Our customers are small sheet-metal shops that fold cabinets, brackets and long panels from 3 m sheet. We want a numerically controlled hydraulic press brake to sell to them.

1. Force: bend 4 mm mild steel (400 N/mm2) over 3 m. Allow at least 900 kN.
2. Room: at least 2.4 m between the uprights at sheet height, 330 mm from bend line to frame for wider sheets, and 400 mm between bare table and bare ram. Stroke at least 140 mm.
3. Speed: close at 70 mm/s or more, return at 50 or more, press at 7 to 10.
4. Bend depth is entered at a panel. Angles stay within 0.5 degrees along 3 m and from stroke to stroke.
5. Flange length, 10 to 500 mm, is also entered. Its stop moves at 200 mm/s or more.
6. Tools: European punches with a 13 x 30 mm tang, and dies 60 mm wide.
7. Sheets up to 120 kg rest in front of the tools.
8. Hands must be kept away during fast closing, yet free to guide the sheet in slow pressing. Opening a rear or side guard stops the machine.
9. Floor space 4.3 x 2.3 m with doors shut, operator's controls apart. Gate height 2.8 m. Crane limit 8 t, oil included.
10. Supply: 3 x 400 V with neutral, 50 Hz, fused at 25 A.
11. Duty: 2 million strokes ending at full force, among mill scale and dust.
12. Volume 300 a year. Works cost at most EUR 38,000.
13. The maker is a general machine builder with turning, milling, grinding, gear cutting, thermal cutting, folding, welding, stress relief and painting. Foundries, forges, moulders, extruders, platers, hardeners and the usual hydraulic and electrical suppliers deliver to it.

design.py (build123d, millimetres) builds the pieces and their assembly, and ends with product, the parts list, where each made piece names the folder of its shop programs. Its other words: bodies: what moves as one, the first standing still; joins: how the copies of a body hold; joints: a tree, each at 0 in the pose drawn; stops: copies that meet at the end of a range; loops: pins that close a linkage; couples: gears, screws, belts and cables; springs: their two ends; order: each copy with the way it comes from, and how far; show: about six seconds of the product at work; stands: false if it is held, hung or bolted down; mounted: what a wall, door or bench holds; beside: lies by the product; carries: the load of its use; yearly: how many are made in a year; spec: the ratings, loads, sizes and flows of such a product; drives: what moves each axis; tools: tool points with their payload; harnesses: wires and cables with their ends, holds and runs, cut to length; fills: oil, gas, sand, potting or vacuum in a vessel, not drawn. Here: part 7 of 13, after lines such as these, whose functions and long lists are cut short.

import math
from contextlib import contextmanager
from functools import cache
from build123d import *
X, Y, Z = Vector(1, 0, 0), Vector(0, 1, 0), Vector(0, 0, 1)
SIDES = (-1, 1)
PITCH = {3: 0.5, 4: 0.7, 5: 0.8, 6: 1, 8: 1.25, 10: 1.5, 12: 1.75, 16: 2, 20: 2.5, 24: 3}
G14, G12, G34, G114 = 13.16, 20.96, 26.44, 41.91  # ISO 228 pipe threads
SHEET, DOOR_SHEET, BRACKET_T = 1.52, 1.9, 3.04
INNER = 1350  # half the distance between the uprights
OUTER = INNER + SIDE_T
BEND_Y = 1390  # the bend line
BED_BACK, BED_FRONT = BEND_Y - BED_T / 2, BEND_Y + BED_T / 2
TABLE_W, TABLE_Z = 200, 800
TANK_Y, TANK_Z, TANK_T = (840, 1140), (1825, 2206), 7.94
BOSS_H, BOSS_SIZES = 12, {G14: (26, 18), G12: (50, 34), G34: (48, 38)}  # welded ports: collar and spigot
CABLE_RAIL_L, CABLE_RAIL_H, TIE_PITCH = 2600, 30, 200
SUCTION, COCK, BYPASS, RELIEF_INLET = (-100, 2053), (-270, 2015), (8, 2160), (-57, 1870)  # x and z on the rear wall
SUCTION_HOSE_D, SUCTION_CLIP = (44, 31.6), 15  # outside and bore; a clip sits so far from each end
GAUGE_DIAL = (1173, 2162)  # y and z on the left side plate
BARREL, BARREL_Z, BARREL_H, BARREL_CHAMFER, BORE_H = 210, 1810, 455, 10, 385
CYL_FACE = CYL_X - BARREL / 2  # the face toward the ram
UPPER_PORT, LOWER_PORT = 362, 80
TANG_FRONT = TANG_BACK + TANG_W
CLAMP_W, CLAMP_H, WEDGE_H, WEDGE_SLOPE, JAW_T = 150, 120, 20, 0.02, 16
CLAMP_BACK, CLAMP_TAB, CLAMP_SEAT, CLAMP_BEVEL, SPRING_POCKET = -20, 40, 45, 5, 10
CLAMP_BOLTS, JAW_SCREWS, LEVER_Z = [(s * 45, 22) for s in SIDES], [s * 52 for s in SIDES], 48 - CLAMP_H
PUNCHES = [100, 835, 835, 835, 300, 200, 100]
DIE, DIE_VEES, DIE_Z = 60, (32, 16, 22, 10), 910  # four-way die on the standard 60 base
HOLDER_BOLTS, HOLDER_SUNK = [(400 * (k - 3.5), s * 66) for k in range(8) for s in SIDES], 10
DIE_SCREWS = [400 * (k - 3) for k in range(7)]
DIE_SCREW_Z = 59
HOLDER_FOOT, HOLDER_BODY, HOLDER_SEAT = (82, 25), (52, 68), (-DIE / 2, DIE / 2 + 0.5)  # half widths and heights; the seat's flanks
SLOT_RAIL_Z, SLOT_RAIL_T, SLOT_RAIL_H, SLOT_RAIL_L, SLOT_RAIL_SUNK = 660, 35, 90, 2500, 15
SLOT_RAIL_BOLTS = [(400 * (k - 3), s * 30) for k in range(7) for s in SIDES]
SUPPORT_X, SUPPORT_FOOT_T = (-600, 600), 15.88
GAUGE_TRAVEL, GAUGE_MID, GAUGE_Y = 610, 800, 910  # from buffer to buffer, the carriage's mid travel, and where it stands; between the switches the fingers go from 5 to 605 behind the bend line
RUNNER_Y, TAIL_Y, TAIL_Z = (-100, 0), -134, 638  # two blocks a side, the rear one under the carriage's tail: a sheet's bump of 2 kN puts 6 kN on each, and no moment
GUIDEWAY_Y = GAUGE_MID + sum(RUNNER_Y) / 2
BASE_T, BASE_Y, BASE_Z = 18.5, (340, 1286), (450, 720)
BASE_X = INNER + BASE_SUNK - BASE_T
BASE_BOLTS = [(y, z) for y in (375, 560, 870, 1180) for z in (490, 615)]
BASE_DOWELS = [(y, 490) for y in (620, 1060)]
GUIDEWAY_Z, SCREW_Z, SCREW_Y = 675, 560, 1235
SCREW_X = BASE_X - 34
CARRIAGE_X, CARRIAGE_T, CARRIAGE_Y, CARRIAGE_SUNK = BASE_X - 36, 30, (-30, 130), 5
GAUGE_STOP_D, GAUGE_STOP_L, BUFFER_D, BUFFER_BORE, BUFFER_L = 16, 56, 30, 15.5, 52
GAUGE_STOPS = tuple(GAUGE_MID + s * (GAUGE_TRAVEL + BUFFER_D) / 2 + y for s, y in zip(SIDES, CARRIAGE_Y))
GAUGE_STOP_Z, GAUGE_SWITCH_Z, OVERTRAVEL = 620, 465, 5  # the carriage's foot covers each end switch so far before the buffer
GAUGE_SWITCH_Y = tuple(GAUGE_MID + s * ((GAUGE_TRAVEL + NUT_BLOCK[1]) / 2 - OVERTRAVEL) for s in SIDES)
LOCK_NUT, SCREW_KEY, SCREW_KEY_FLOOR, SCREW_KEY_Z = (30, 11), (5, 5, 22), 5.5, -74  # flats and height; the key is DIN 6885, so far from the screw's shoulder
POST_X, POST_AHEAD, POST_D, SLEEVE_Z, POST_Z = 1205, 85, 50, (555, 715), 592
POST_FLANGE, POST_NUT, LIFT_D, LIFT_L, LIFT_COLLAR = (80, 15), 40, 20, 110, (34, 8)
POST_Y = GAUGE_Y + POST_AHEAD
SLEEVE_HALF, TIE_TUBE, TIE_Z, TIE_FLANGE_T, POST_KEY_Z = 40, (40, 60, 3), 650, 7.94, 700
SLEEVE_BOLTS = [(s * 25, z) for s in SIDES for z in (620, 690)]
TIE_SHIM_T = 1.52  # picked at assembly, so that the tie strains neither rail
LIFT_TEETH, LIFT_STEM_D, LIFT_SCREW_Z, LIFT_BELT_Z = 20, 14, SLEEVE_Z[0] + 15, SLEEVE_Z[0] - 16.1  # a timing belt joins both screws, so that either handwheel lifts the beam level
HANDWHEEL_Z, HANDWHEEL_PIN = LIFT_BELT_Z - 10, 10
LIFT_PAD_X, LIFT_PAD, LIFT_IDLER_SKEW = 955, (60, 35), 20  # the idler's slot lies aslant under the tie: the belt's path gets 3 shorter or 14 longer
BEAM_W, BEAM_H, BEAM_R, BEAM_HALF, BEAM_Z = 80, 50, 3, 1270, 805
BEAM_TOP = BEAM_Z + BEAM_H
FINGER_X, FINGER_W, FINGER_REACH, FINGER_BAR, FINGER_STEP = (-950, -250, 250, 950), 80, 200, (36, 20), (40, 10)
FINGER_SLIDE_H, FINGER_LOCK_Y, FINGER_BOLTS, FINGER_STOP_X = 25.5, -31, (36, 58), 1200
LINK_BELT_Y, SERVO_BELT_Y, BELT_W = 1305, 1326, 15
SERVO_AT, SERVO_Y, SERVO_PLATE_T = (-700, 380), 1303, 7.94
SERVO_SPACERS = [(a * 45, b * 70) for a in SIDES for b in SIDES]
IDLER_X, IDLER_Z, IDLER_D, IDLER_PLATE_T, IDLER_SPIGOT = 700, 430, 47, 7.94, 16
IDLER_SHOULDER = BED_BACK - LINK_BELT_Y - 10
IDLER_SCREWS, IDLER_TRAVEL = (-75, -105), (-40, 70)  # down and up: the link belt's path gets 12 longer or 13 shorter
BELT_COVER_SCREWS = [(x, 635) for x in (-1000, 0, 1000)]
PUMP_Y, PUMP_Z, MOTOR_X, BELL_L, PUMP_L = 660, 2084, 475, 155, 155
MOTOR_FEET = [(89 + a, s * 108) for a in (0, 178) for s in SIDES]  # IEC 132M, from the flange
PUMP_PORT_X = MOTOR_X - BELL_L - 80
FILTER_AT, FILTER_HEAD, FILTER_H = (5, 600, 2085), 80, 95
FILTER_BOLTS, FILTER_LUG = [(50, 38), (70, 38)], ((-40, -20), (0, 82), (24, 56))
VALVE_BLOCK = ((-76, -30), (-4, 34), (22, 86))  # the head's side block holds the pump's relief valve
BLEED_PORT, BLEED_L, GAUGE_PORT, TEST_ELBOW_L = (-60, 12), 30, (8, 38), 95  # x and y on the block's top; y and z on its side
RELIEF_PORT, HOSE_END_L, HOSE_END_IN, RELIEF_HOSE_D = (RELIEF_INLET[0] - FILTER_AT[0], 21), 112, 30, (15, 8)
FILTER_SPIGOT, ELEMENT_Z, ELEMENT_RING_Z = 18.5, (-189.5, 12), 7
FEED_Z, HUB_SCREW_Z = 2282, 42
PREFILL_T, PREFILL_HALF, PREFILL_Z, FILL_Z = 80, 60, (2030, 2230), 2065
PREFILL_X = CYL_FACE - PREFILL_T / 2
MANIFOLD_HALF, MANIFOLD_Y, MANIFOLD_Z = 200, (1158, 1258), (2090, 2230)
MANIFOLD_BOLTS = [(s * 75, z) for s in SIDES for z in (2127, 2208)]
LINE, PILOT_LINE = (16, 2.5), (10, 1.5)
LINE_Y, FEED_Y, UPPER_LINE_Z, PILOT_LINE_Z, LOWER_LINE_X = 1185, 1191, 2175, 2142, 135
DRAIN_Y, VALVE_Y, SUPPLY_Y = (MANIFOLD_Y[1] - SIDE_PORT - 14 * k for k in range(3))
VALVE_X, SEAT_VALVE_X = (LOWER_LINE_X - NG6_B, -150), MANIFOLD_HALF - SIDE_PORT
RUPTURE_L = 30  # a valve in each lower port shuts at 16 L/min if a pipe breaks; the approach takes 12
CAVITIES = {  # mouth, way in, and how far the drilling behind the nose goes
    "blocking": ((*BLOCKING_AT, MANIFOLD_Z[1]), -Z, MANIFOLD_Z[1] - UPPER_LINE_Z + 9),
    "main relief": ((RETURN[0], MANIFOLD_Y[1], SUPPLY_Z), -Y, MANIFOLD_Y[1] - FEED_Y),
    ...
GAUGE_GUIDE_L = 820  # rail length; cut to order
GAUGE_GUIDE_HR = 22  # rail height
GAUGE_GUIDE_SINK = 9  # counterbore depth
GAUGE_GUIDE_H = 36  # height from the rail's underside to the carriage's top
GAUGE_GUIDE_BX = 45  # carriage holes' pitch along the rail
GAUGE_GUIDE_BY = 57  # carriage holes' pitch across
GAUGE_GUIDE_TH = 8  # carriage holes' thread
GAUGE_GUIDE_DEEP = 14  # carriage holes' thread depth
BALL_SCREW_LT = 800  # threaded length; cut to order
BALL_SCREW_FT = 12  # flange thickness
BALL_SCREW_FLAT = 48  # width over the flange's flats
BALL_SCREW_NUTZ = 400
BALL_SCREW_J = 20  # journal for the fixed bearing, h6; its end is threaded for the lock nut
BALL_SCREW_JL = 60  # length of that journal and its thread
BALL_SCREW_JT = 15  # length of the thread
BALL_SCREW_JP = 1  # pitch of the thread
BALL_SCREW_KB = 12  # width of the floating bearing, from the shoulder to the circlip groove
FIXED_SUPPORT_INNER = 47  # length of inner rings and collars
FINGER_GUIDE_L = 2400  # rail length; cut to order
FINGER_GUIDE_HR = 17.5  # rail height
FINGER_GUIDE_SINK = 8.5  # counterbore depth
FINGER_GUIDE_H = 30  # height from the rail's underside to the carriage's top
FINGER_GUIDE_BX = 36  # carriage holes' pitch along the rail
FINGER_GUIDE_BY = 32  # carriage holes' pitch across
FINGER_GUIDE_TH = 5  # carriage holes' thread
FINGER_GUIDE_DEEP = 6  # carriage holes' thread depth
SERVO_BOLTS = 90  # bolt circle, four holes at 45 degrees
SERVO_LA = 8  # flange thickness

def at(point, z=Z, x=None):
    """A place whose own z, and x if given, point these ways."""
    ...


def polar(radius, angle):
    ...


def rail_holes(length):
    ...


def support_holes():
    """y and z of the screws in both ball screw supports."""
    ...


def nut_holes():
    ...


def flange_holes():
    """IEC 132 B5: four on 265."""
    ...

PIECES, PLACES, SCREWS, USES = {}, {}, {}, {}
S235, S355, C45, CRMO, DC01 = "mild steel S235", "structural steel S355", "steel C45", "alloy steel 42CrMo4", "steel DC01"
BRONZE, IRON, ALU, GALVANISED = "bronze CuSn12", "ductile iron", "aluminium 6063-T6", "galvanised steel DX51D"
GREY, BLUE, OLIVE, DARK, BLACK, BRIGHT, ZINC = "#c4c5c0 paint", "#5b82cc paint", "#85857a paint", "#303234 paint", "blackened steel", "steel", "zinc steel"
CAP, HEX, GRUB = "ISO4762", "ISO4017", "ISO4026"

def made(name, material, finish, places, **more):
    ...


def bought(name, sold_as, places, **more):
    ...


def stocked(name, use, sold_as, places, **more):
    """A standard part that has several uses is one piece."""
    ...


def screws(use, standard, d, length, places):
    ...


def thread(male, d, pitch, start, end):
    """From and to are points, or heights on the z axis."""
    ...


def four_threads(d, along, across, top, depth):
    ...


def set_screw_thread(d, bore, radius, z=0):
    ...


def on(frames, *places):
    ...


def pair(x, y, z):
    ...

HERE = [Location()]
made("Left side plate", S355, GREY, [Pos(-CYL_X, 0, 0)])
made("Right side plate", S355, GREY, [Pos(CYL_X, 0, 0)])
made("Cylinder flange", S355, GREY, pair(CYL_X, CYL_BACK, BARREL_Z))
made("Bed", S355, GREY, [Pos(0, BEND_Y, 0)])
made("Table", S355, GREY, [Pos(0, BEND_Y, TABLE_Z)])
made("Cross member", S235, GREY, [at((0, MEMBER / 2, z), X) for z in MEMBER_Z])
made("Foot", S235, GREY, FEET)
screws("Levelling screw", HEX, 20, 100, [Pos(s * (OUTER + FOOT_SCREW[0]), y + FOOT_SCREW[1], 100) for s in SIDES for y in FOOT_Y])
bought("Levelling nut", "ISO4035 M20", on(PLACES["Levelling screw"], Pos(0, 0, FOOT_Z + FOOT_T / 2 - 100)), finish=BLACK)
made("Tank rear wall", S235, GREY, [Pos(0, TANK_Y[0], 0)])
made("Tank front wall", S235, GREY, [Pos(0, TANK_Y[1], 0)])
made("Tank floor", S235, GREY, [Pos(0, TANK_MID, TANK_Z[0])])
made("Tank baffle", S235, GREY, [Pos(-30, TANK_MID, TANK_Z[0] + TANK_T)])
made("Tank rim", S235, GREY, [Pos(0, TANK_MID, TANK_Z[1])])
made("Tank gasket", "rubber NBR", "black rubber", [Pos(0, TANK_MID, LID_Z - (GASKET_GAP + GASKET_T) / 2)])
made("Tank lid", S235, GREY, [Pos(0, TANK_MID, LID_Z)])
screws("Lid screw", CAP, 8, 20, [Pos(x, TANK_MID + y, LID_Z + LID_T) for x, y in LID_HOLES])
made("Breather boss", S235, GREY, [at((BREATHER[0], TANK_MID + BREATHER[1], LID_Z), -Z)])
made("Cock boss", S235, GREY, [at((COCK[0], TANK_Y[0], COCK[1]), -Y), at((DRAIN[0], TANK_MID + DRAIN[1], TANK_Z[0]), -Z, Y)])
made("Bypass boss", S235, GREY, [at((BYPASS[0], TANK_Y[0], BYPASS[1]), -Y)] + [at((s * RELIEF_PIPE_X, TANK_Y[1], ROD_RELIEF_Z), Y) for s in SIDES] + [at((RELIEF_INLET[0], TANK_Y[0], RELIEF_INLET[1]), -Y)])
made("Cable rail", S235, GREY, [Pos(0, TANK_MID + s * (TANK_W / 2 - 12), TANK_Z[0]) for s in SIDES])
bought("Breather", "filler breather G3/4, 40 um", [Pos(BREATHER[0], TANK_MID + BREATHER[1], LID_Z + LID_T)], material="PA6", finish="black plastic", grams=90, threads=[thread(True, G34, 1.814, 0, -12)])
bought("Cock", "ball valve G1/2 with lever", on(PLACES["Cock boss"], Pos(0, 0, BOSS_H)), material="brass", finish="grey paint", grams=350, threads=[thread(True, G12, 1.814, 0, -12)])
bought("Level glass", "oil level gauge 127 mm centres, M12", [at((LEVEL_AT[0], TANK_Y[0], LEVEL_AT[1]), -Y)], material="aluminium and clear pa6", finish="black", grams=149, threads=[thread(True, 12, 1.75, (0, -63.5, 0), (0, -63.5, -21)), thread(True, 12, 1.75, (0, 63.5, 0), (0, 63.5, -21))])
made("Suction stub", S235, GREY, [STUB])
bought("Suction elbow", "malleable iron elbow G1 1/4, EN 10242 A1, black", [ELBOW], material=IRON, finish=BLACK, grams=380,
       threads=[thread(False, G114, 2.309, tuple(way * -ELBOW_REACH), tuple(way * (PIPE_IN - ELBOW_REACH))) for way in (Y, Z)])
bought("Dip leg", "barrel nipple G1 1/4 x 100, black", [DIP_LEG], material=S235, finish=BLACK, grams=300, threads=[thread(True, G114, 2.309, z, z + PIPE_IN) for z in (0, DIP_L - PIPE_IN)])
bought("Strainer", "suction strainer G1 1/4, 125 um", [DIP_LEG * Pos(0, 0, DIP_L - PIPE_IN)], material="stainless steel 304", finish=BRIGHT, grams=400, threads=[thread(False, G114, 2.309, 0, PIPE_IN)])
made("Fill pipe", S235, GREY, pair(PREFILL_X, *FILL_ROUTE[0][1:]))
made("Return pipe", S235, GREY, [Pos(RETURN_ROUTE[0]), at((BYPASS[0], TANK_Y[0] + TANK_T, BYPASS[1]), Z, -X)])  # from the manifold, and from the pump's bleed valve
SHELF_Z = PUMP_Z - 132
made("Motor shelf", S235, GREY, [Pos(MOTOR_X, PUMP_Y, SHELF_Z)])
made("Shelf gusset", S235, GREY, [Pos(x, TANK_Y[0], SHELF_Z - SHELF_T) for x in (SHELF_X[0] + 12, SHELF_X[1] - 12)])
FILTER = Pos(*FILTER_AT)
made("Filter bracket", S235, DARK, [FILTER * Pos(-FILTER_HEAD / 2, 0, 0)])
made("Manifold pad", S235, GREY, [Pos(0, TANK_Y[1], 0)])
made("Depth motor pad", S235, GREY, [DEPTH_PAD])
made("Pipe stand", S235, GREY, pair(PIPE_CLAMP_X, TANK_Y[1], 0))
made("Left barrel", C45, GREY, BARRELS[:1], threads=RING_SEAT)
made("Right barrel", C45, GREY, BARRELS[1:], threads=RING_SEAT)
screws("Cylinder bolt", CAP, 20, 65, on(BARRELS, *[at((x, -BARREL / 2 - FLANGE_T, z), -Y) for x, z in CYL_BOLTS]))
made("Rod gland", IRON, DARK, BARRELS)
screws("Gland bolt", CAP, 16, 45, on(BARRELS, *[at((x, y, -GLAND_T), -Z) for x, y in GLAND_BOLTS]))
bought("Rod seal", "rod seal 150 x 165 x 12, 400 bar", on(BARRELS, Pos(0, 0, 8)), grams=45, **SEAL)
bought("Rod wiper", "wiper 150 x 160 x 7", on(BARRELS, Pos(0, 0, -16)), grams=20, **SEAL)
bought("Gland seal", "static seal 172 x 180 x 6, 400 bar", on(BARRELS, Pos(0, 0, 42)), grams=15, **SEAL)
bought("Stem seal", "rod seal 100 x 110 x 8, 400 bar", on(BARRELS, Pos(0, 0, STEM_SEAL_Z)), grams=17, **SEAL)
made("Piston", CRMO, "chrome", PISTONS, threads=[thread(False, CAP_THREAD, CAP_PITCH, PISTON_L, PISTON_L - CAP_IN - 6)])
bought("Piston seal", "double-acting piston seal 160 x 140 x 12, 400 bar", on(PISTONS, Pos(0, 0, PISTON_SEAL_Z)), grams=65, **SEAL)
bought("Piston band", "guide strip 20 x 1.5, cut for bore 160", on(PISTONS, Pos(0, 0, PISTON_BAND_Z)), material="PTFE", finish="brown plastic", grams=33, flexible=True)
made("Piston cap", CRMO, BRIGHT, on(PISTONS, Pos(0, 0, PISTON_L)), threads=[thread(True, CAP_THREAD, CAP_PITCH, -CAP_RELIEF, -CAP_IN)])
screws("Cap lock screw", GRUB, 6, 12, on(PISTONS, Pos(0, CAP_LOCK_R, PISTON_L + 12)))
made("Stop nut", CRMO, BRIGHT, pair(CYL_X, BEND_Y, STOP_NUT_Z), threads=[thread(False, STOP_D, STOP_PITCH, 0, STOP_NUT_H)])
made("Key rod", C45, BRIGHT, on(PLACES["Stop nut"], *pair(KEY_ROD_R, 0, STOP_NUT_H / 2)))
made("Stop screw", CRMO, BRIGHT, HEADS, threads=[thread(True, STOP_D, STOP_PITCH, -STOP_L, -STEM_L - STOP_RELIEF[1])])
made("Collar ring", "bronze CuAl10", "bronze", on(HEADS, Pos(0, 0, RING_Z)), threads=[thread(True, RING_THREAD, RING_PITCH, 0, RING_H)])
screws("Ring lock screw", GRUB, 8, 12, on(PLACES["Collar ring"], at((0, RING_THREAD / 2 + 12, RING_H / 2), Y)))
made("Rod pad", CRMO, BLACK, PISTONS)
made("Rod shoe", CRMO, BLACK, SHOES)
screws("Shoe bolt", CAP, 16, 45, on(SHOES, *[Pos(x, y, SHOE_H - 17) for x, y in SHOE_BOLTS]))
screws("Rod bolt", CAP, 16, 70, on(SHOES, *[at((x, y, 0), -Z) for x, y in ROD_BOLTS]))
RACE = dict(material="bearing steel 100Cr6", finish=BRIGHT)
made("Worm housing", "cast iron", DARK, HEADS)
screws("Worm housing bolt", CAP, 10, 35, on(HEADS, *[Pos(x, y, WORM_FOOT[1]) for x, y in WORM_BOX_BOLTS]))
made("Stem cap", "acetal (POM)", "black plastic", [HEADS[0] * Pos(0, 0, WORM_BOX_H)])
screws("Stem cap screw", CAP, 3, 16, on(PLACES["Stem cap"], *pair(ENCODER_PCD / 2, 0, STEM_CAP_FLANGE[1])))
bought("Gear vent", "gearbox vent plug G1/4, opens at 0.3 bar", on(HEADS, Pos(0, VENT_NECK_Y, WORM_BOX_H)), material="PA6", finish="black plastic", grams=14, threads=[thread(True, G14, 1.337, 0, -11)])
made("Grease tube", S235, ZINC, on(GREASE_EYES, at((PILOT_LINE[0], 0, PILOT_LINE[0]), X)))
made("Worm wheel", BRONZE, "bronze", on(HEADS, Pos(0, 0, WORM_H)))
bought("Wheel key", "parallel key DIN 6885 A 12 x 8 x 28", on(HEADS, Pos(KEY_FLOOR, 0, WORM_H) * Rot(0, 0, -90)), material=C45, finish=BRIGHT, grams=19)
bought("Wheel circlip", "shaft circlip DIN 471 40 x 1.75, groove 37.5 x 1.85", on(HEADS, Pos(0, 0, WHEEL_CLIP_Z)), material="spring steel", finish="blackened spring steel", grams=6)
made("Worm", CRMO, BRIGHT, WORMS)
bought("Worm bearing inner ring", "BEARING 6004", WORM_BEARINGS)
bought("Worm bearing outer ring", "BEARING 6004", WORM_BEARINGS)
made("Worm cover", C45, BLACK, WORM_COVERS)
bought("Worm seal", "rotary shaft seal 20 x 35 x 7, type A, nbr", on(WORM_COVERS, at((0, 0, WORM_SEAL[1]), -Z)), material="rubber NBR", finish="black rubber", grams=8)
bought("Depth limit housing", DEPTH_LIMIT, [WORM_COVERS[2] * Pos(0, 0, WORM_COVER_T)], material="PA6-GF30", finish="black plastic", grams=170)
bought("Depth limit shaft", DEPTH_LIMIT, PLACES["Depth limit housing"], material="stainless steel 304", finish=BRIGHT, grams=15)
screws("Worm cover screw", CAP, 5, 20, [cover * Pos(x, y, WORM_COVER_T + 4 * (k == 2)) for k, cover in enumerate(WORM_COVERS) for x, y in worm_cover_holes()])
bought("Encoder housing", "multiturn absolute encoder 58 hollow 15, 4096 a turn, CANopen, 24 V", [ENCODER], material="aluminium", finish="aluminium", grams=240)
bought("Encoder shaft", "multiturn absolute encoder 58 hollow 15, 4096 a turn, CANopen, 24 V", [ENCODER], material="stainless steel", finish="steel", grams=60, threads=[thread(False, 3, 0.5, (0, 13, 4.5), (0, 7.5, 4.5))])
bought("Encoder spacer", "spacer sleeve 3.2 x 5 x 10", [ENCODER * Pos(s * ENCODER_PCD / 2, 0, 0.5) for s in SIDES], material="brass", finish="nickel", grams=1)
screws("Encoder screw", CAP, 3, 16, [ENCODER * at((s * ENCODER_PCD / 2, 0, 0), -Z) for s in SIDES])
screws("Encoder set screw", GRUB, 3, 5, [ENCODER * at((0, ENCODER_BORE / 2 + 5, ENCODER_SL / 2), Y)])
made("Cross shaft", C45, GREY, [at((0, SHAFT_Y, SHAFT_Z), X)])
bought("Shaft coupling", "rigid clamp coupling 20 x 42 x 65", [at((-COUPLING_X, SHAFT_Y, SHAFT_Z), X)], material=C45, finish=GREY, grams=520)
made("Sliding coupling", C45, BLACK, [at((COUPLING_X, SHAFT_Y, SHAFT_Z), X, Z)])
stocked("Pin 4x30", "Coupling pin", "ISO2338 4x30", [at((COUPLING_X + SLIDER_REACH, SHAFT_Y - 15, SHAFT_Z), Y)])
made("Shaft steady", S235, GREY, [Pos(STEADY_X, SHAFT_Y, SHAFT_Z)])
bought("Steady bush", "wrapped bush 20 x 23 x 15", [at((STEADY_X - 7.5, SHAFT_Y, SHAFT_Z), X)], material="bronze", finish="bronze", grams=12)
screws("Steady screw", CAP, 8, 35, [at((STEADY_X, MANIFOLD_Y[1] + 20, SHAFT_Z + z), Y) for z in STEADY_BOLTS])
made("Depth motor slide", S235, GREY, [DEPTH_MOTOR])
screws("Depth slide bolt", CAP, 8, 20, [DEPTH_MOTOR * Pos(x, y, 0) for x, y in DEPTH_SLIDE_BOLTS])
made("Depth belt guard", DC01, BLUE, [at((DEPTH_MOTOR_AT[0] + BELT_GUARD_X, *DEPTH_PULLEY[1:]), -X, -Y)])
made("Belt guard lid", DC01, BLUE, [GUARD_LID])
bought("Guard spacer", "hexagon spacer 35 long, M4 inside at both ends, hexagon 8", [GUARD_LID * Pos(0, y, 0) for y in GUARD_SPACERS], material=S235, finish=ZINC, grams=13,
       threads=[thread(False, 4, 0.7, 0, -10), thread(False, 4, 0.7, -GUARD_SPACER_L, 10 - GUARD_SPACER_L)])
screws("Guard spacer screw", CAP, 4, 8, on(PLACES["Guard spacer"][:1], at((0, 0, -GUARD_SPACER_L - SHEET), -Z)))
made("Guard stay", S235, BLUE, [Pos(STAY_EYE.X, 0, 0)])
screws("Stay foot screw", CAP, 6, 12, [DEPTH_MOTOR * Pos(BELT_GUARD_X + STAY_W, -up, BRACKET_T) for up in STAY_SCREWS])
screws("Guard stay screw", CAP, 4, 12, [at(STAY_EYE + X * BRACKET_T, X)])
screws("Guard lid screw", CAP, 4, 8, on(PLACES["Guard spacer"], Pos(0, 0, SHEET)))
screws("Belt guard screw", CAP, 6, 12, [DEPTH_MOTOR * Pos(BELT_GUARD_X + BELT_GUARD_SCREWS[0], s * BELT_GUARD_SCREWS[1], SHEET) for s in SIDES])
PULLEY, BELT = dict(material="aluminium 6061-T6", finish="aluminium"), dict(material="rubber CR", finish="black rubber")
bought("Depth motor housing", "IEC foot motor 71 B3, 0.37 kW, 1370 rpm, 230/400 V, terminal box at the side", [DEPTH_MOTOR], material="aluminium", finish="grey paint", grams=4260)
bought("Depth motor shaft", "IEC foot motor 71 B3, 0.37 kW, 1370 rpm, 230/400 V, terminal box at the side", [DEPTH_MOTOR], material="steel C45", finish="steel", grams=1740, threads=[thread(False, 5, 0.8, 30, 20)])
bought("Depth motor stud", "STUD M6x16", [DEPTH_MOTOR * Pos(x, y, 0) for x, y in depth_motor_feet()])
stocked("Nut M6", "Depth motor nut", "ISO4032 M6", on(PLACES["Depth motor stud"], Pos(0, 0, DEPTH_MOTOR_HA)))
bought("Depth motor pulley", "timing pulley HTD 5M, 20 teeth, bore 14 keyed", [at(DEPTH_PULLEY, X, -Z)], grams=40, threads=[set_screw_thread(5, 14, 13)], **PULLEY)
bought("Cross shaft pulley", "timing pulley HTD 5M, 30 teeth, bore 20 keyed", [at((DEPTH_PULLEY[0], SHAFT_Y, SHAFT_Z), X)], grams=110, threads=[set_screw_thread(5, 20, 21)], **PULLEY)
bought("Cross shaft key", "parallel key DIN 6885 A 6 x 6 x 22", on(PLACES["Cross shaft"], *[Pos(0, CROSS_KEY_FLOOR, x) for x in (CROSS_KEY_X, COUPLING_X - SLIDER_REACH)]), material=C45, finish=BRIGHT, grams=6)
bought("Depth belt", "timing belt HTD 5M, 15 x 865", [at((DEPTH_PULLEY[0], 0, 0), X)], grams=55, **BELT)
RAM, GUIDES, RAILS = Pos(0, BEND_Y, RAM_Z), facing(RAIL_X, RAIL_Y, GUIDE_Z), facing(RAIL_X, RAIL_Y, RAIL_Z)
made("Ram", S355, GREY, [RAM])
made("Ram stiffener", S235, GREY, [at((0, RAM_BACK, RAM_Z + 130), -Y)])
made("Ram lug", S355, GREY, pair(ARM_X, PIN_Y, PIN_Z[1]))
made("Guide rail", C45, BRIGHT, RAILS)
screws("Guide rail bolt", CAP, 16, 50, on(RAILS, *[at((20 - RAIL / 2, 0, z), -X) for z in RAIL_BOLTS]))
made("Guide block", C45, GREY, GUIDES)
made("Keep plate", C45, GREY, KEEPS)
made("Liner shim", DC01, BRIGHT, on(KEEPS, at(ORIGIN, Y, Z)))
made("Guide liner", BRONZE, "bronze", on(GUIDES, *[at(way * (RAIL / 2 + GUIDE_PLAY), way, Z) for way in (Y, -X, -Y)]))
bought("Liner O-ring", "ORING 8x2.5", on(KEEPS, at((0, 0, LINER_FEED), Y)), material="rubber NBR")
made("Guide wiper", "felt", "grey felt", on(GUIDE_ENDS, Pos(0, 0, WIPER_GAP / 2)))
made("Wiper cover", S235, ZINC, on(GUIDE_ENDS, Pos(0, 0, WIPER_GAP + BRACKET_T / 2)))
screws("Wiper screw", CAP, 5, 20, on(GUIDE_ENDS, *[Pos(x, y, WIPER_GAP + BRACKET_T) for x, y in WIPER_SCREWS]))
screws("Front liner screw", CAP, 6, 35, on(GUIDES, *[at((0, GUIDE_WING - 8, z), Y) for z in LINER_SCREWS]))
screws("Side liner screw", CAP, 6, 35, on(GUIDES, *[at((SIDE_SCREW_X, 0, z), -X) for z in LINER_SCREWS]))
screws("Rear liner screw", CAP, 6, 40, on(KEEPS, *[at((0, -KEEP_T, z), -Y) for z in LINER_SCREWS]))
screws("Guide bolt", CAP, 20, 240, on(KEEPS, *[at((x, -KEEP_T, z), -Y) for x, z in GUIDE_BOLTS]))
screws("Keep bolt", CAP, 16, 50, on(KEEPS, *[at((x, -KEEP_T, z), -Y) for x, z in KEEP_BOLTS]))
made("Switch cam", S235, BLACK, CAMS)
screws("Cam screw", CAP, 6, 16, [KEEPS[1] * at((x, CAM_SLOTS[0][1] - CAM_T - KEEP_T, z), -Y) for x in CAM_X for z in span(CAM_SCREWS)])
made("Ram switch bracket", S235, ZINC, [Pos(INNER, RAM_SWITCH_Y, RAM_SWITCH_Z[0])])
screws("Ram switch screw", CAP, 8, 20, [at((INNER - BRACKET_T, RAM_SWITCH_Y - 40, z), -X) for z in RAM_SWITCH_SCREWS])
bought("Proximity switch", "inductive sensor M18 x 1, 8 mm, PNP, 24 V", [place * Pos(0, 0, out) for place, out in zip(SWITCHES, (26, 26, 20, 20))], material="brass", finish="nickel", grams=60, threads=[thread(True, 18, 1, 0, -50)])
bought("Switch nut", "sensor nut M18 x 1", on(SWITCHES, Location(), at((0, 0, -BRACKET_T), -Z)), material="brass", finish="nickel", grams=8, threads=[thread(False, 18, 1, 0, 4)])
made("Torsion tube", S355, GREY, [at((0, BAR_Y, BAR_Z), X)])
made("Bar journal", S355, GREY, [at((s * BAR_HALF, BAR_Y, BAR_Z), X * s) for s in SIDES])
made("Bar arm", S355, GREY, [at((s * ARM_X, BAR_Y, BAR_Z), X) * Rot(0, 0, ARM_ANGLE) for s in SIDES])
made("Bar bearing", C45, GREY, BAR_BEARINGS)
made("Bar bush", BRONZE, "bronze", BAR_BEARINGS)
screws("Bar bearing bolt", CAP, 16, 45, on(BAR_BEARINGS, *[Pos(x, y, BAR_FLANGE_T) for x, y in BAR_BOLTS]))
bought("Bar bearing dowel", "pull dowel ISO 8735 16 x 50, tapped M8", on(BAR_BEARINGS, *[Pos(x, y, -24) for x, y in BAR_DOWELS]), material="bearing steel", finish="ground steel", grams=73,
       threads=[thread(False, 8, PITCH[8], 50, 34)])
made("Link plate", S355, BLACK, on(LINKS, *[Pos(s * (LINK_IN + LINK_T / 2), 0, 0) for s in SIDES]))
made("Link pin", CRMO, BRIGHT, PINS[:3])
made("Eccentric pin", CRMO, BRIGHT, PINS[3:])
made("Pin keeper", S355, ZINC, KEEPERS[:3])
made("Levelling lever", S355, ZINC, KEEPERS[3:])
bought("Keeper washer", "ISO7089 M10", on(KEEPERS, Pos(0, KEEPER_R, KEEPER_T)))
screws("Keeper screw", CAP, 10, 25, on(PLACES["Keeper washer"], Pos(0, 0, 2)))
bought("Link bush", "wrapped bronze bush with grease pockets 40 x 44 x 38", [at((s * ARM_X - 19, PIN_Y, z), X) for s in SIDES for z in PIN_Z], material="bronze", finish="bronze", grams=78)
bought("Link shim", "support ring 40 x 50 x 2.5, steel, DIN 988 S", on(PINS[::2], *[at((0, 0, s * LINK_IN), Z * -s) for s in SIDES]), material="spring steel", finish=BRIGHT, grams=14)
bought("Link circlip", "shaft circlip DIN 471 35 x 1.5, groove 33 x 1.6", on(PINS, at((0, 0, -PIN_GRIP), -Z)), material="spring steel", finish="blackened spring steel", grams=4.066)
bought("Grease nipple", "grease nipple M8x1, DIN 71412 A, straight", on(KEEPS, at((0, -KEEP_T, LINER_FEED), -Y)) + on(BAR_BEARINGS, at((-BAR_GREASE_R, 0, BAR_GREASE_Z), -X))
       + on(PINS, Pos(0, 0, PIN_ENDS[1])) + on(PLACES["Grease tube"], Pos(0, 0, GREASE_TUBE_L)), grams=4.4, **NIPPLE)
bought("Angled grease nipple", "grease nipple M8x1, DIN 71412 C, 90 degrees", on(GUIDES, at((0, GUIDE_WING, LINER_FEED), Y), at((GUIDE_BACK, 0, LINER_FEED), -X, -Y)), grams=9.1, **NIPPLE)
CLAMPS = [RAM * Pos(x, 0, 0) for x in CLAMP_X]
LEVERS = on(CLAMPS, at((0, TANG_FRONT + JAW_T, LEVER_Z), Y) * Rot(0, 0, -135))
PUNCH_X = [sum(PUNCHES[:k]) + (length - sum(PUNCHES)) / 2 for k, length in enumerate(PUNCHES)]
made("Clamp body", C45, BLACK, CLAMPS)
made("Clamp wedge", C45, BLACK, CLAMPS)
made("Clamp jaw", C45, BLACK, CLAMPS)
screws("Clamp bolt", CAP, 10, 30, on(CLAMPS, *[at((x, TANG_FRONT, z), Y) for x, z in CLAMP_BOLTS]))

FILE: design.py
screws("Wedge screw", CAP, 6, 40, on(CLAMPS, at((0, CLAMP_BACK, -WEDGE_H / 2), -Y)))
JAW_POCKETS = on(CLAMPS, *[at((x, TANG_FRONT - SPRING_POCKET, LEVER_Z), Y) for x in JAW_SCREWS])
bought("Jaw screw", "shoulder screw 8 x 20, M6, ISO 7379, 12.9", JAW_POCKETS, material="alloy steel", finish=BLACK, grams=15, threads=[thread(True, 6, 1, 0, -11)])
bought("Jaw spring", "compression spring 1.25 x 12.5, free length 18", JAW_POCKETS, material="spring steel", finish=BRIGHT, grams=2)
bought("Clamp lever", "clamping lever M10 x 40, 78 long", LEVERS, material="zinc", finish="red paint", grams=130, threads=[thread(True, 10, 1.5, 0, -40)])


def punch_places(length):
    return [RAM * Pos(x, 0, -CLAMP_H) for x, own in zip(PUNCH_X, PUNCHES) if own == length]


made("Punch 835", CRMO, BLACK, punch_places(835))
made("Punch 300", CRMO, BLACK, punch_places(300))
made("Punch 200", CRMO, BLACK, punch_places(200))
made("Punch 100", CRMO, BLACK, punch_places(100))
made("Die", CRMO, BRIGHT, [Pos(0, BEND_Y, DIE_Z - DIE / 2)])
made("Die holder", C45, BRIGHT, [Pos(0, BEND_Y, TABLE_Z)])
screws("Holder bolt", CAP, 12, 35, [Pos(x, BEND_Y + y, TABLE_Z + HOLDER_FOOT[1] - HOLDER_SUNK) for x, y in HOLDER_BOLTS])
screws("Die screw", CAP, 10, 25, [at((x, BEND_Y + DIE / 2 + 25, TABLE_Z + DIE_SCREW_Z), Y) for x in DIE_SCREWS])
SUPPORTS = [Pos(x, BED_FRONT + SLOT_RAIL_T, SLOT_RAIL_Z) for x in SUPPORT_X]
made("Support rail", S235, BLACK, [Pos(0, BED_FRONT, SLOT_RAIL_Z)])
screws("Support rail bolt", CAP, 10, 35, [at((x, BED_FRONT + SLOT_RAIL_T - SLOT_RAIL_SUNK, SLOT_RAIL_Z + z), Y) for x, z in SLOT_RAIL_BOLTS])
made("Support foot", S235, BLUE, SUPPORTS)
made("Support web", S235, BLUE, on(SUPPORTS, Pos(0, SUPPORT_FOOT_T, 0)))
made("Support bar", S235, BLUE, on(SUPPORTS, Pos(0, SUPPORT_FOOT_T + 235, DIE_Z - SLOT_RAIL_Z - 12.7)))
bought("Slot nut", "T-nut DIN 508, 14 x M12", on(SUPPORTS, *[at((s * 38, -14, 0), Y) for s in SIDES]), material=C45, finish=BLACK, grams=35, threads=[thread(False, 12, 1.75, -8, 8)])
screws("Support bolt", CAP, 12, 35, on(SUPPORTS, *[at((s * 38, SUPPORT_FOOT_T, 0), Y) for s in SIDES]))

# Back gauge
GUIDEWAYS = [at((s * BASE_X, GUIDEWAY_Y, GUIDEWAY_Z), X * -s, Y) for s in SIDES]
RUNNERS = on(GUIDEWAYS, *[Pos(GAUGE_Y + y - GUIDEWAY_Y, 0, 0) for y in RUNNER_Y])
SPINDLES = [at((s * SCREW_X, SCREW_Y, SCREW_Z), -Y, Z * s) for s in SIDES]
BALL_NUTS = [at((s * SCREW_X, GAUGE_Y - 30, SCREW_Z), Y, Z * s) for s in SIDES]
made("Gauge base", S235, GREY, pair(BASE_X + BASE_T / 2, 0, 0))
screws("Gauge base bolt", CAP, 12, 35, [at((s * BASE_X, y, z), X * -s) for s in SIDES for y, z in BASE_BOLTS])
bought("Gauge base dowel", "ISO2338 10x35", [at((s * BASE_X, y, z), X * s) for s in SIDES for y, z in BASE_DOWELS])
bought("Guideway rail", "profile rail and carriage 25, flanged, 820 long, 26.5 kN", GUIDEWAYS, material="bearing steel", finish="ground steel", grams=2310)
bought("Guideway carriage", "profile rail and carriage 25, flanged, 820 long, 26.5 kN", RUNNERS, material="bearing steel", finish="ground steel", grams=590,
       threads=four_threads(GAUGE_GUIDE_TH, GAUGE_GUIDE_BX, GAUGE_GUIDE_BY, GAUGE_GUIDE_H, GAUGE_GUIDE_DEEP))
screws("Guideway screw", CAP, 6, 25, on(GUIDEWAYS, *[Pos(x, 0, GAUGE_GUIDE_HR - GAUGE_GUIDE_SINK) for x in rail_holes(GAUGE_GUIDE_L)]))
bought("Ball screw", "ball screw and nut 25 x 10, thread 800 long, 29 kN", SPINDLES, material="bearing steel", finish="bright steel", grams=3080,
       threads=[thread(True, BALL_SCREW_J, BALL_SCREW_JP, -BALL_SCREW_JL, BALL_SCREW_JT - BALL_SCREW_JL)])
bought("Screw lock nut", "bearing lock nut M20 x 1, self-locking, for BK20", on(SPINDLES, at((0, 0, -FIXED_SUPPORT_INNER), -Z)), material=C45, finish=BLACK, grams=40,
       threads=[thread(False, BALL_SCREW_J, BALL_SCREW_JP, 0, LOCK_NUT[1])])
CIRCLIP_20 = dict(sold_as="shaft circlip DIN 471 20 x 1.2, groove 19 x 1.3", material="spring steel", finish="blackened spring steel", grams=1.3)
stocked("Circlip 20", "Screw circlip", places=on(SPINDLES, Pos(0, 0, BALL_SCREW_LT + BALL_SCREW_KB)), **CIRCLIP_20)
bought("Screw key", "parallel key DIN 6885 A 5 x 5 x 22", on(SPINDLES, Pos(SCREW_KEY_FLOOR, 0, SCREW_KEY_Z) * Rot(0, 0, -90)), material=C45, finish=BRIGHT, grams=4)
bought("Ball nut", "ball screw and nut 25 x 10, thread 800 long, 29 kN", on(BALL_NUTS, Pos(0, 0, -BALL_SCREW_NUTZ)), material="bearing steel", finish="grey steel", grams=572,
       threads=[thread(False, 6, 1, *[(0, y - BALL_SCREW_FLAT / 2, BALL_SCREW_NUTZ - BALL_SCREW_FT / 2) for y in (0, 6)])])
bought("Ball nut nipple", "grease nipple M6x1, DIN 71412 A, straight", on(BALL_NUTS, at((0, -BALL_SCREW_FLAT / 2, -BALL_SCREW_FT / 2), -Y)), material="zinc steel", finish=ZINC, grams=2.8,
       threads=[thread(True, 6, 1, -5.5, 0)])
bought("Fixed support housing", "fixed screw support BK20, block 88 x 60, axis 34 high", SPINDLES, material="steel C45", finish="blackened steel", grams=1035)
bought("Fixed support inner", "fixed screw support BK20, block 88 x 60, axis 34 high", SPINDLES, material="bearing steel", finish="ground steel", grams=123)
bought("Free support housing", "free screw support BF20, block 88 x 60, axis 34 high", on(SPINDLES, Pos(0, 0, BALL_SCREW_LT + 6)), material="steel C45", finish="blackened steel", grams=686)
bought("Free support bearing", "free screw support BF20, block 88 x 60, axis 34 high", on(SPINDLES, Pos(0, 0, BALL_SCREW_LT + 6)), material="bearing steel", finish="ground steel", grams=70)
screws("Screw support bolt", CAP, 8, 65, [at((s * (BASE_X - 50), y, z), X * -s) for s in SIDES for y, z in support_holes()])
made("Left carriage", S355, GREY, [Pos(-CARRIAGE_X, GAUGE_Y, 0)])
made("Right carriage", S355, GREY, [Pos(CARRIAGE_X, GAUGE_Y, 0)])
screws("Carriage screw", CAP, 8, 35, on(RUNNERS, *[Pos(a * GAUGE_GUIDE_BX / 2, b * GAUGE_GUIDE_BY / 2, GAUGE_GUIDE_H + CARRIAGE_T - CARRIAGE_SUNK) for a in SIDES for b in SIDES]))
screws("Ball nut screw", CAP, 6, 25, on(BALL_NUTS, *[at((z, x, -BALL_SCREW_FT), -Z) for x, z in nut_holes()]))
made("Gauge stop", S235, ZINC, [at((s * BASE_X, y, GAUGE_STOP_Z), X * -s) for s in SIDES for y in GAUGE_STOPS])
bought("Gauge buffer", "polyurethane buffer sleeve 15.5 x 30 x 52, 90 Shore A", PLACES["Gauge stop"], material="rubber PU", finish="red rubber", grams=32)
screws("Gauge stop screw", CAP, 10, 70, on(PLACES["Gauge stop"], Pos(0, 0, GAUGE_STOP_L)))
made("Gauge switch bracket", S235, ZINC, [Pos(-BASE_X, y, GAUGE_SWITCH_Z) for y in GAUGE_SWITCH_Y])
screws("Gauge switch screw", CAP, 6, 16, on(PLACES["Gauge switch bracket"], *[at((BRACKET_T, s * 22, 0), X) for s in SIDES]))
made("Post sleeve", "cast iron", GREY, [Pos(-POST_X, POST_Y, 0) * Rot(0, 0, 180), Pos(POST_X, POST_Y, 0)])
screws("Sleeve bolt", CAP, 10, 35, [at((s * (CARRIAGE_X - 11), POST_Y + y, z), X * s) for s in SIDES for y, z in SLEEVE_BOLTS])
made("Tie tube", S235, BLUE, [at((0, POST_Y, TIE_Z), X)])
made("Tie shim", GALVANISED, ZINC, [at((s * (POST_X - SLEEVE_HALF), POST_Y, TIE_Z), X * -s) for s in SIDES])
made("Tie flange", S235, BLUE, on(PLACES["Tie shim"], Pos(0, 0, TIE_SHIM_T)))
screws("Tie screw", CAP, 8, 20, on(PLACES["Tie flange"], *[Pos(s * 30, 0, TIE_FLANGE_T) for s in SIDES]))
made("Gauge post", C45, BRIGHT, pair(POST_X, POST_Y, POST_Z), threads=[thread(False, LIFT_D, PITCH[LIFT_D], 0, POST_NUT)])

screws("Post key screw", CAP, 8, 20, on(pair(POST_X, POST_Y, POST_KEY_Z), at((0, -SLEEVE_HALF, 0), -Y)))
made("Lift screw", C45, BRIGHT, pair(POST_X, POST_Y, LIFT_SCREW_Z), threads=[thread(True, LIFT_D, PITCH[LIFT_D], LIFT_COLLAR[1] + 4, LIFT_L)])
bought("Handwheel", "handwheel 100 with handle, bore 14", pair(POST_X, POST_Y, HANDWHEEL_Z), material="bakelite", finish="black plastic", grams=210)
stocked("Pin 4x30", "Handwheel pin", "ISO2338 4x30", on(PLACES["Handwheel"], at((-15, 0, -HANDWHEEL_PIN), X)))
bought("Lift pulley", "timing pulley HTD 5M, 20 teeth, bore 14, with set screw", [at((s * POST_X, POST_Y, LIFT_BELT_Z), Z, X * -s) for s in SIDES], grams=40, threads=[set_screw_thread(5, LIFT_STEM_D, 13)], **PULLEY)
bought("Lift belt", "timing belt HTD 5M, 15 x 4925", [Pos(0, POST_Y, LIFT_BELT_Z)], grams=300, **BELT)
made("Lift idler pad", S235, BLUE, [Pos(LIFT_PAD_X, POST_Y, TIE_Z - TIE_TUBE[1] / 2 - LIFT_PAD[1])])
LIFT_IDLER_SEAT = PLACES["Lift idler pad"][0] * Rot(0, 0, -LIFT_IDLER_SKEW) * at((-sum(IDLER_SCREWS) / 2, 0, 0), -Z, Y)
BEAM = Pos(0, POST_Y, BEAM_TOP)
FINGER_BLOCKS = [BEAM * Pos(x, 0, 0) for x in FINGER_X]
FINGERS = on(FINGER_BLOCKS, Pos(0, 0, FINGER_GUIDE_H + FINGER_SLIDE_H))
made("Gauge beam", "aluminium 6061-T6", "aluminium", [Pos(0, POST_Y, BEAM_Z)])
screws("Beam screw", CAP, 8, 35, on(pair(POST_X, POST_Y, BEAM_Z - 15), *[at((s * 32.5, 0, 0), -Z) for s in SIDES]))
bought("Finger rail", "profile rail and carriage 20, standard, 2400 long, 17.8 kN", [BEAM], material="bearing steel", finish="ground steel", grams=5300)
bought("Finger carriage", "profile rail and carriage 20, standard, 2400 long, 17.8 kN", FINGER_BLOCKS, material="bearing steel", finish="ground steel", grams=300,
       threads=four_threads(FINGER_GUIDE_TH, FINGER_GUIDE_BX, FINGER_GUIDE_BY, FINGER_GUIDE_H, FINGER_GUIDE_DEEP))
screws("Finger rail screw", CAP, 5, 20, [BEAM * Pos(x, 0, FINGER_GUIDE_HR - FINGER_GUIDE_SINK) for x in rail_holes(FINGER_GUIDE_L)])
made("Finger slide", C45, BLACK, on(FINGER_BLOCKS, Pos(0, 0, FINGER_GUIDE_H)))
screws("Finger slide screw", CAP, 5, 20, on(FINGERS, *[Pos(a * FINGER_GUIDE_BX / 2, b * FINGER_GUIDE_BY / 2, -10.5) for a in SIDES for b in SIDES]))
made("Finger", CRMO, BRIGHT, FINGERS)
screws("Finger screw", CAP, 8, 35, on(FINGERS, *[Pos(0, y, 12) for y in FINGER_BOLTS]))
bought("Finger lever", "clamping lever M8 x 63, 63 long", on(FINGER_BLOCKS, at((0, FINGER_LOCK_Y, 63), Z, -Y)), material="zinc", finish="black paint", grams=90, threads=[thread(True, 8, 1.25, 0, -63)])
made("Finger stop", S235, ZINC, [BEAM * Pos(s * FINGER_STOP_X, 28, 0) for s in SIDES])
screws("Finger stop screw", CAP, 8, 65, on(PLACES["Finger stop"], Pos(0, 0, 45)))
SERVO, IDLER_SEATS = at((SERVO_AT[0], SERVO_Y, SERVO_AT[1]), Y), [at((IDLER_X, BED_BACK, IDLER_Z), -Y), LIFT_IDLER_SEAT]
IDLERS = on(IDLER_SEATS, Pos(0, 0, IDLER_SHOULDER))
bought("Servo housing", "gauge servo motor 0.75 kW, 2.4 N m, 3000 rpm, 230 V, flange 80", [SERVO], material="aluminium and steel", finish="black paint", grams=2088)
bought("Servo shaft", "gauge servo motor 0.75 kW, 2.4 N m, 3000 rpm, 230 V, flange 80", [SERVO], material="steel C45", finish="steel", grams=312, threads=[thread(False, 6, 1, 35, 23)])
made("Servo plate", S235, GREY, [SERVO])
made("Servo spacer", S235, ZINC, [SERVO * Pos(x, y, SERVO_PLATE_T) for x, y in SERVO_SPACERS])
screws("Servo plate screw", CAP, 8, 65, [SERVO * at((x, y, 0), -Z) for x, y in SERVO_SPACERS])
screws("Servo screw", CAP, 6, 16, [SERVO * at((*polar(SERVO_BOLTS / 2, a), -SERVO_LA), -Z) for a in range(45, 360, 90)])
bought("Servo pulley", "timing pulley HTD 5M, 24 teeth, bore 19 keyed", [SERVO * Pos(0, 0, SERVO_BELT_Y - SERVO_Y)], grams=55, threads=[set_screw_thread(5, 19, 16)], **PULLEY)
bought("Double pulley", "double timing pulley HTD 5M, 40 teeth, bore 17 keyed", [at((-SCREW_X, LINK_BELT_Y, SCREW_Z), Y)], grams=400, threads=[set_screw_thread(5, 17, 29)], **PULLEY)
bought("Screw pulley", "timing pulley HTD 5M, 40 teeth, bore 17 keyed", [at((SCREW_X, LINK_BELT_Y, SCREW_Z), Y, -X)], grams=210, threads=[set_screw_thread(5, 17, 29)], **PULLEY)
PULLEY_BORES = {"Double pulley": 17, "Screw pulley": 17, "Servo pulley": 19, "Depth motor pulley": 14, "Cross shaft pulley": 20, "Lift pulley": LIFT_STEM_D}
screws("Pulley screw", GRUB, 5, 6, [place * at((bore / 2 + 6, 0, 0), X) for name, bore in PULLEY_BORES.items() for place in PLACES[name]])
bought("Servo belt", "timing belt HTD 5M, 15 x 1410", [at((0, SERVO_BELT_Y, 0), -Y)], grams=85, **BELT)
bought("Link belt", "timing belt HTD 5M, 15 x 5415", [at((0, LINK_BELT_Y, 0), -Y)], grams=330, **BELT)
made("Idler bracket", S235, ZINC, IDLER_SEATS)
made("Idler pin", S235, ZINC, IDLER_SEATS)
screws("Idler screw", CAP, 10, 25, on(IDLER_SEATS, *[Pos(0, y, IDLER_PLATE_T) for y in IDLER_SCREWS]))
bought("Idler inner ring", "track roller 20 x 47 x 20, sealed", IDLERS, grams=50, **RACE)
bought("Idler outer ring", "track roller 20 x 47 x 20, sealed", IDLERS, grams=120, **RACE)
stocked("Circlip 20", "Idler circlip", places=on(IDLERS, Pos(0, 0, 20)), **CIRCLIP_20)
made("Belt cover", DC01, BLUE, [Pos(0, BED_BACK, 0)])
screws("Belt cover screw", CAP, 6, 12, [at((x, BED_BACK - SHEET, z), -Y) for x, z in BELT_COVER_SCREWS])

# Power pack
MOTOR = at((MOTOR_X, PUMP_Y, PUMP_Z), X)
PUMP, COUPLING = MOTOR * Pos(0, 0, -BELL_L), MOTOR * Pos(0, 0, -92)
PUMP_MOTOR, GEAR_PUMP = "IEC induction motor 132M B35, 7.5 kW, 1450 rpm, 400 V", "internal gear pump 14 cm3, SAE A, 315 bar"
JAW_COUPLING, LINE_FILTER = "jaw coupling 38, bores 38 and 15.88 keyed", "pressure filter G1/2, 10 um, 315 bar, with relief valve 275 bar"
FITTING, HOSE = dict(material="mild steel S235", finish=ZINC), dict(material="rubber NBR", finish="black rubber")
bought("Pump motor housing", PUMP_MOTOR, [MOTOR], material="aluminium", finish=GREY, grams=62400)
bought("Pump motor shaft", PUMP_MOTOR, [MOTOR], material=C45, finish=BRIGHT, grams=3600)
screws("Motor foot bolt", CAP, 10, 30, [Pos(MOTOR_X + x, PUMP_Y + y, SHELF_Z + 15) for x, y in MOTOR_FEET])
made("Bell housing", "aluminium A356", GREY, [MOTOR])
screws("Bell bolt", HEX, 12, 30, [MOTOR * Pos(x, y, 14) for x, y in flange_holes()])
bought("Motor hub", JAW_COUPLING, [COUPLING], material=C45, finish=BRIGHT, grams=950, threads=[set_screw_thread(8, 38, 33, HUB_SCREW_Z)])
bought("Coupling spider", JAW_COUPLING, [COUPLING], material="rubber PU", finish="red rubber", grams=50)
bought("Pump hub", JAW_COUPLING, [COUPLING * Rot(0, 180, 0)], material=C45, finish=BRIGHT, grams=1250, threads=[set_screw_thread(8, 15.88, 33, HUB_SCREW_Z)])
screws("Hub screw", GRUB, 8, 12, [PLACES[name][0] * at((bore / 2 + 12, 0, HUB_SCREW_Z), X) for name, bore in (("Motor hub", 38), ("Pump hub", 15.88))])
bought("Pump body", GEAR_PUMP, [PUMP], material="cast iron", finish="#b4641e paint", grams=7500, threads=[thread(False, G34, 1.814, (0, -50, -80), (0, -30, -80)), thread(False, G12, 1.814, (50, 0, -80), (32, 0, -80))])
bought("Pump shaft", GEAR_PUMP, [PUMP], material=C45, finish=BRIGHT, grams=115)
screws("Pump bolt", CAP, 10, 30, [PUMP * at((s * 53.2, 0, -14), -Z) for s in SIDES])
BLEED_SEAT, GAUGE_SEAT, RELIEF_SEAT = Pos(*BLEED_PORT, VALVE_BLOCK[2][1]), at((VALVE_BLOCK[0][0], *GAUGE_PORT), -X, -Y), at((*RELIEF_PORT, VALVE_BLOCK[2][0]), -Z)
bought("Filter head", LINE_FILTER, [FILTER], material=IRON, finish="grey paint", grams=3300, threads=[
    thread(False, G12, 1.814, (0, -40, 62), (0, -24, 62)), thread(False, G12, 1.814, FILTER_H, FILTER_H - 16), thread(False, 64, 2, 0, 20),
    *[thread(False, G14, 1.337, tuple(port.position), tuple((port * Pos(0, 0, -12)).position)) for port in (BLEED_SEAT, GAUGE_SEAT, RELIEF_SEAT)], *[thread(False, 8, 1.25, (-40, y, z), (-26, y, z)) for y, z in FILTER_BOLTS]])
bought("Filter bowl", LINE_FILTER, [FILTER], material=C45, finish="black paint", grams=2600, threads=[thread(True, 64, 2, 0, 18)])
bought("Filter element", "filter element 10 um, 42 x 202, seat 18.5", [FILTER], material="stainless steel 304", finish=BRIGHT, grams=240)
stocked("O-ring 18", "Element O-ring", "ORING 18x2.5", [FILTER * Pos(0, 0, ELEMENT_RING_Z)], material="rubber NBR")
screws("Filter screw", CAP, 8, 20, [FILTER * at((-FILTER_HEAD / 2 - 7.94, y, z), -X) for y, z in FILTER_BOLTS])
bought("Hose elbow", "hose fitting DN12, G1/2, 90 degrees", [FILTER * at((0, -40, 62), -Y), at((PUMP_PORT_X, PUMP_Y + 50, PUMP_Z), Y, -X)], grams=260, threads=[thread(True, G12, 1.814, 0, -12)], **FITTING)
HOSE_ENDS = [(place * Pos(0, -78, 55)).position for place in PLACES["Hose elbow"]]
PRESSURE_HOSE = [HOSE_ENDS[0], *[Vector(p.X, p.Y, 1790) for p in HOSE_ENDS], HOSE_ENDS[1]]
SUCTION_HOSE = [(SUCTION[0], TANK_Y[0] - 95, SUCTION[1]), (SUCTION[0], 615, SUCTION[1]), (SUCTION[0], PUMP_Y, 1700), (PUMP_PORT_X, PUMP_Y, 1700), (PUMP_PORT_X, PUMP_Y, PUMP_Z - 62)]
bought("Pressure hose", "hydraulic hose DN12, 2 wire braids, 275 bar", [Pos(PRESSURE_HOSE[0])], grams=450, **HOSE)
bought("Suction hose", "suction hose DN32 with wire helix", [Pos(SUCTION_HOSE[0])], grams=1060, **HOSE)
bought("Suction hose clip", "worm-drive hose clip 32 to 50, DIN 3017, band 12", on([at(SUCTION_HOSE[0], -Y, -X), at(SUCTION_HOSE[-1], -Z, -X)], Pos(0, 0, SUCTION_CLIP)), material=S235, finish=BLACK, grams=20)
bought("Suction nipple", "hose nipple G3/4 x 32", [at((PUMP_PORT_X, PUMP_Y, PUMP_Z - 50), -Z)], grams=190, threads=[thread(True, G34, 1.814, 0, -16)], **FITTING)
bought("Feed post", "long swivel elbow G1/2, 16 S", [FILTER * Pos(0, 0, FILTER_H)], grams=600, threads=[thread(True, G12, 1.814, 0, -12)], **FITTING)
bought("Bleed valve", "automatic air bleed valve G1/4 male and female, 350 bar", [FILTER * BLEED_SEAT], grams=70,
       threads=[thread(True, G14, 1.337, 0, -12), thread(False, G14, 1.337, BLEED_L, BLEED_L - 15)], **FITTING)
bought("Hose end", "hose fitting DN8, G1/4, straight, long swivel", [FILTER * RELIEF_SEAT, PLACES["Bypass boss"][3] * Pos(0, 0, BOSS_H)], grams=150, threads=[thread(True, G14, 1.337, 0, -12)], **FITTING)
RELIEF_ENDS = [(place * Pos(0, 0, HOSE_END_L - HOSE_END_IN)).position for place in PLACES["Hose end"]]

RELIEF_HOSE = [RELIEF_ENDS[0], Vector(*tuple(RELIEF_ENDS[0])[:2], RELIEF_INLET[1]), RELIEF_ENDS[1]]
bought("Relief hose", "hydraulic hose DN8, 1 wire braid, 215 bar", [Pos(RELIEF_HOSE[0])], grams=55, **HOSE)
bought("Test elbow", "test coupling elbow G1/4, 400 bar", [FILTER * GAUGE_SEAT, at((-INNER, *GAUGE_DIAL), X)], grams=150, threads=[thread(True, G14, 1.337, 0, -11)], **FITTING)
TEST_ENDS = [(place * Pos(0, 12 - TEST_ELBOW_L, 16)).position for place in PLACES["Test elbow"]]
UNDER_RAIL = PLACES["Cable rail"][1].position - Z * (CABLE_RAIL_H + 2.6)
GAUGE_HOSE = [TEST_ENDS[0], *[Vector(x, y, UNDER_RAIL.Z) for x, y in (tuple(TEST_ENDS[0])[:2], (-235, TEST_ENDS[0].Y), (-235, UNDER_RAIL.Y), (-1220, UNDER_RAIL.Y), tuple(TEST_ENDS[1])[:2])], TEST_ENDS[1]]
bought("Gauge hose", "test hose DN2, 630 bar, with two plug-on ends", [Pos(GAUGE_HOSE[0])], grams=110, **HOSE)
bought("Hose clip", "spring steel edge clip, edge 3, hose 5", [Pos(-k * TIE_PITCH, UNDER_RAIL.Y, UNDER_RAIL.Z) for k in (1.5, 3.5, 5.5)], grams=1, material="spring steel", finish=BLACK)
DIAL = at((-OUTER, *GAUGE_DIAL), -X, -Y)
bought("Pressure gauge", "pressure gauge 100, 400 bar, G1/4 back entry", [DIAL], material="stainless steel 304", finish=BRIGHT, grams=700, threads=[thread(True, G14, 1.337, 0, -13)])
bought("Gauge dial", "pressure gauge 100, 400 bar, G1/4 back entry", [DIAL], material="aluminium", finish="white paint", grams=30)

# Valves and pipes
VALVES = [Pos(x, VALVE_Y, MANIFOLD_Z[1]) for x in VALVE_X]
SEATS = {name: at(mouth, -way, Y if way.Z else None) for name, (mouth, way, _) in CAVITIES.items()}
PORT_Y = BEND_Y - PREFILL_HALF


def line_route(z, d):
    return (MANIFOLD_HALF + 26, LINE_Y, z), (1040, LINE_Y, z), (1140, PORT_Y - d, z), (PREFILL_X - d, PORT_Y - d, z)


def lower_route(s):
    high, low, x = MANIFOLD_Z[0] - 16, BARREL_Z + LOWER_PORT, s * (CYL_FACE - RUPTURE_L - 16)
    return (s * (LOWER_LINE_X + 16), LINE_Y, high), (s * 1100, LINE_Y, high), (s * 1100, LINE_Y, low), (x, LINE_Y, low), (x, BEND_Y - 16, low)


UPPER_ROUTE, PILOT_ROUTE = line_route(UPPER_LINE_Z, LINE[0]), line_route(PILOT_LINE_Z, PILOT_LINE[0])
FEED_ROUTE = tuple((FILTER_AT[0], y, z) for y, z in ((FILTER_AT[1] + 22, FEED_Z), (1020, FEED_Z), (1130, MANIFOLD_Z[1] + 16), (FEED_Y - 16, MANIFOLD_Z[1] + 16)))
BLEED_TOP, BYPASS_EYE = (FILTER * BLEED_SEAT).position + Z * BLEED_L, at((BYPASS[0], TANK_Y[0] - BOSS_H, BYPASS[1]), -Y, Z)
BYPASS_END = (BYPASS_EYE * Pos(PILOT_LINE[0], 0, PILOT_LINE[0])).position
BYPASS_WAY = Vector(BYPASS_END.X - BLEED_TOP.X, BYPASS_END.Y - BLEED_TOP.Y)
BYPASS_ROUTE = (*[tuple(BLEED_TOP + Z * PILOT_LINE[0] + leg) for leg in (BYPASS_WAY.normalized() * PILOT_LINE[0], BYPASS_WAY)], tuple(BYPASS_END))  # from the bleed valve, arching over to the tank
made("Manifold", C45, BLACK, HERE)
screws("Manifold bolt", CAP, 10, 100, [at((x, MANIFOLD_Y[1] - 15, z), Y) for x, z in MANIFOLD_BOLTS])
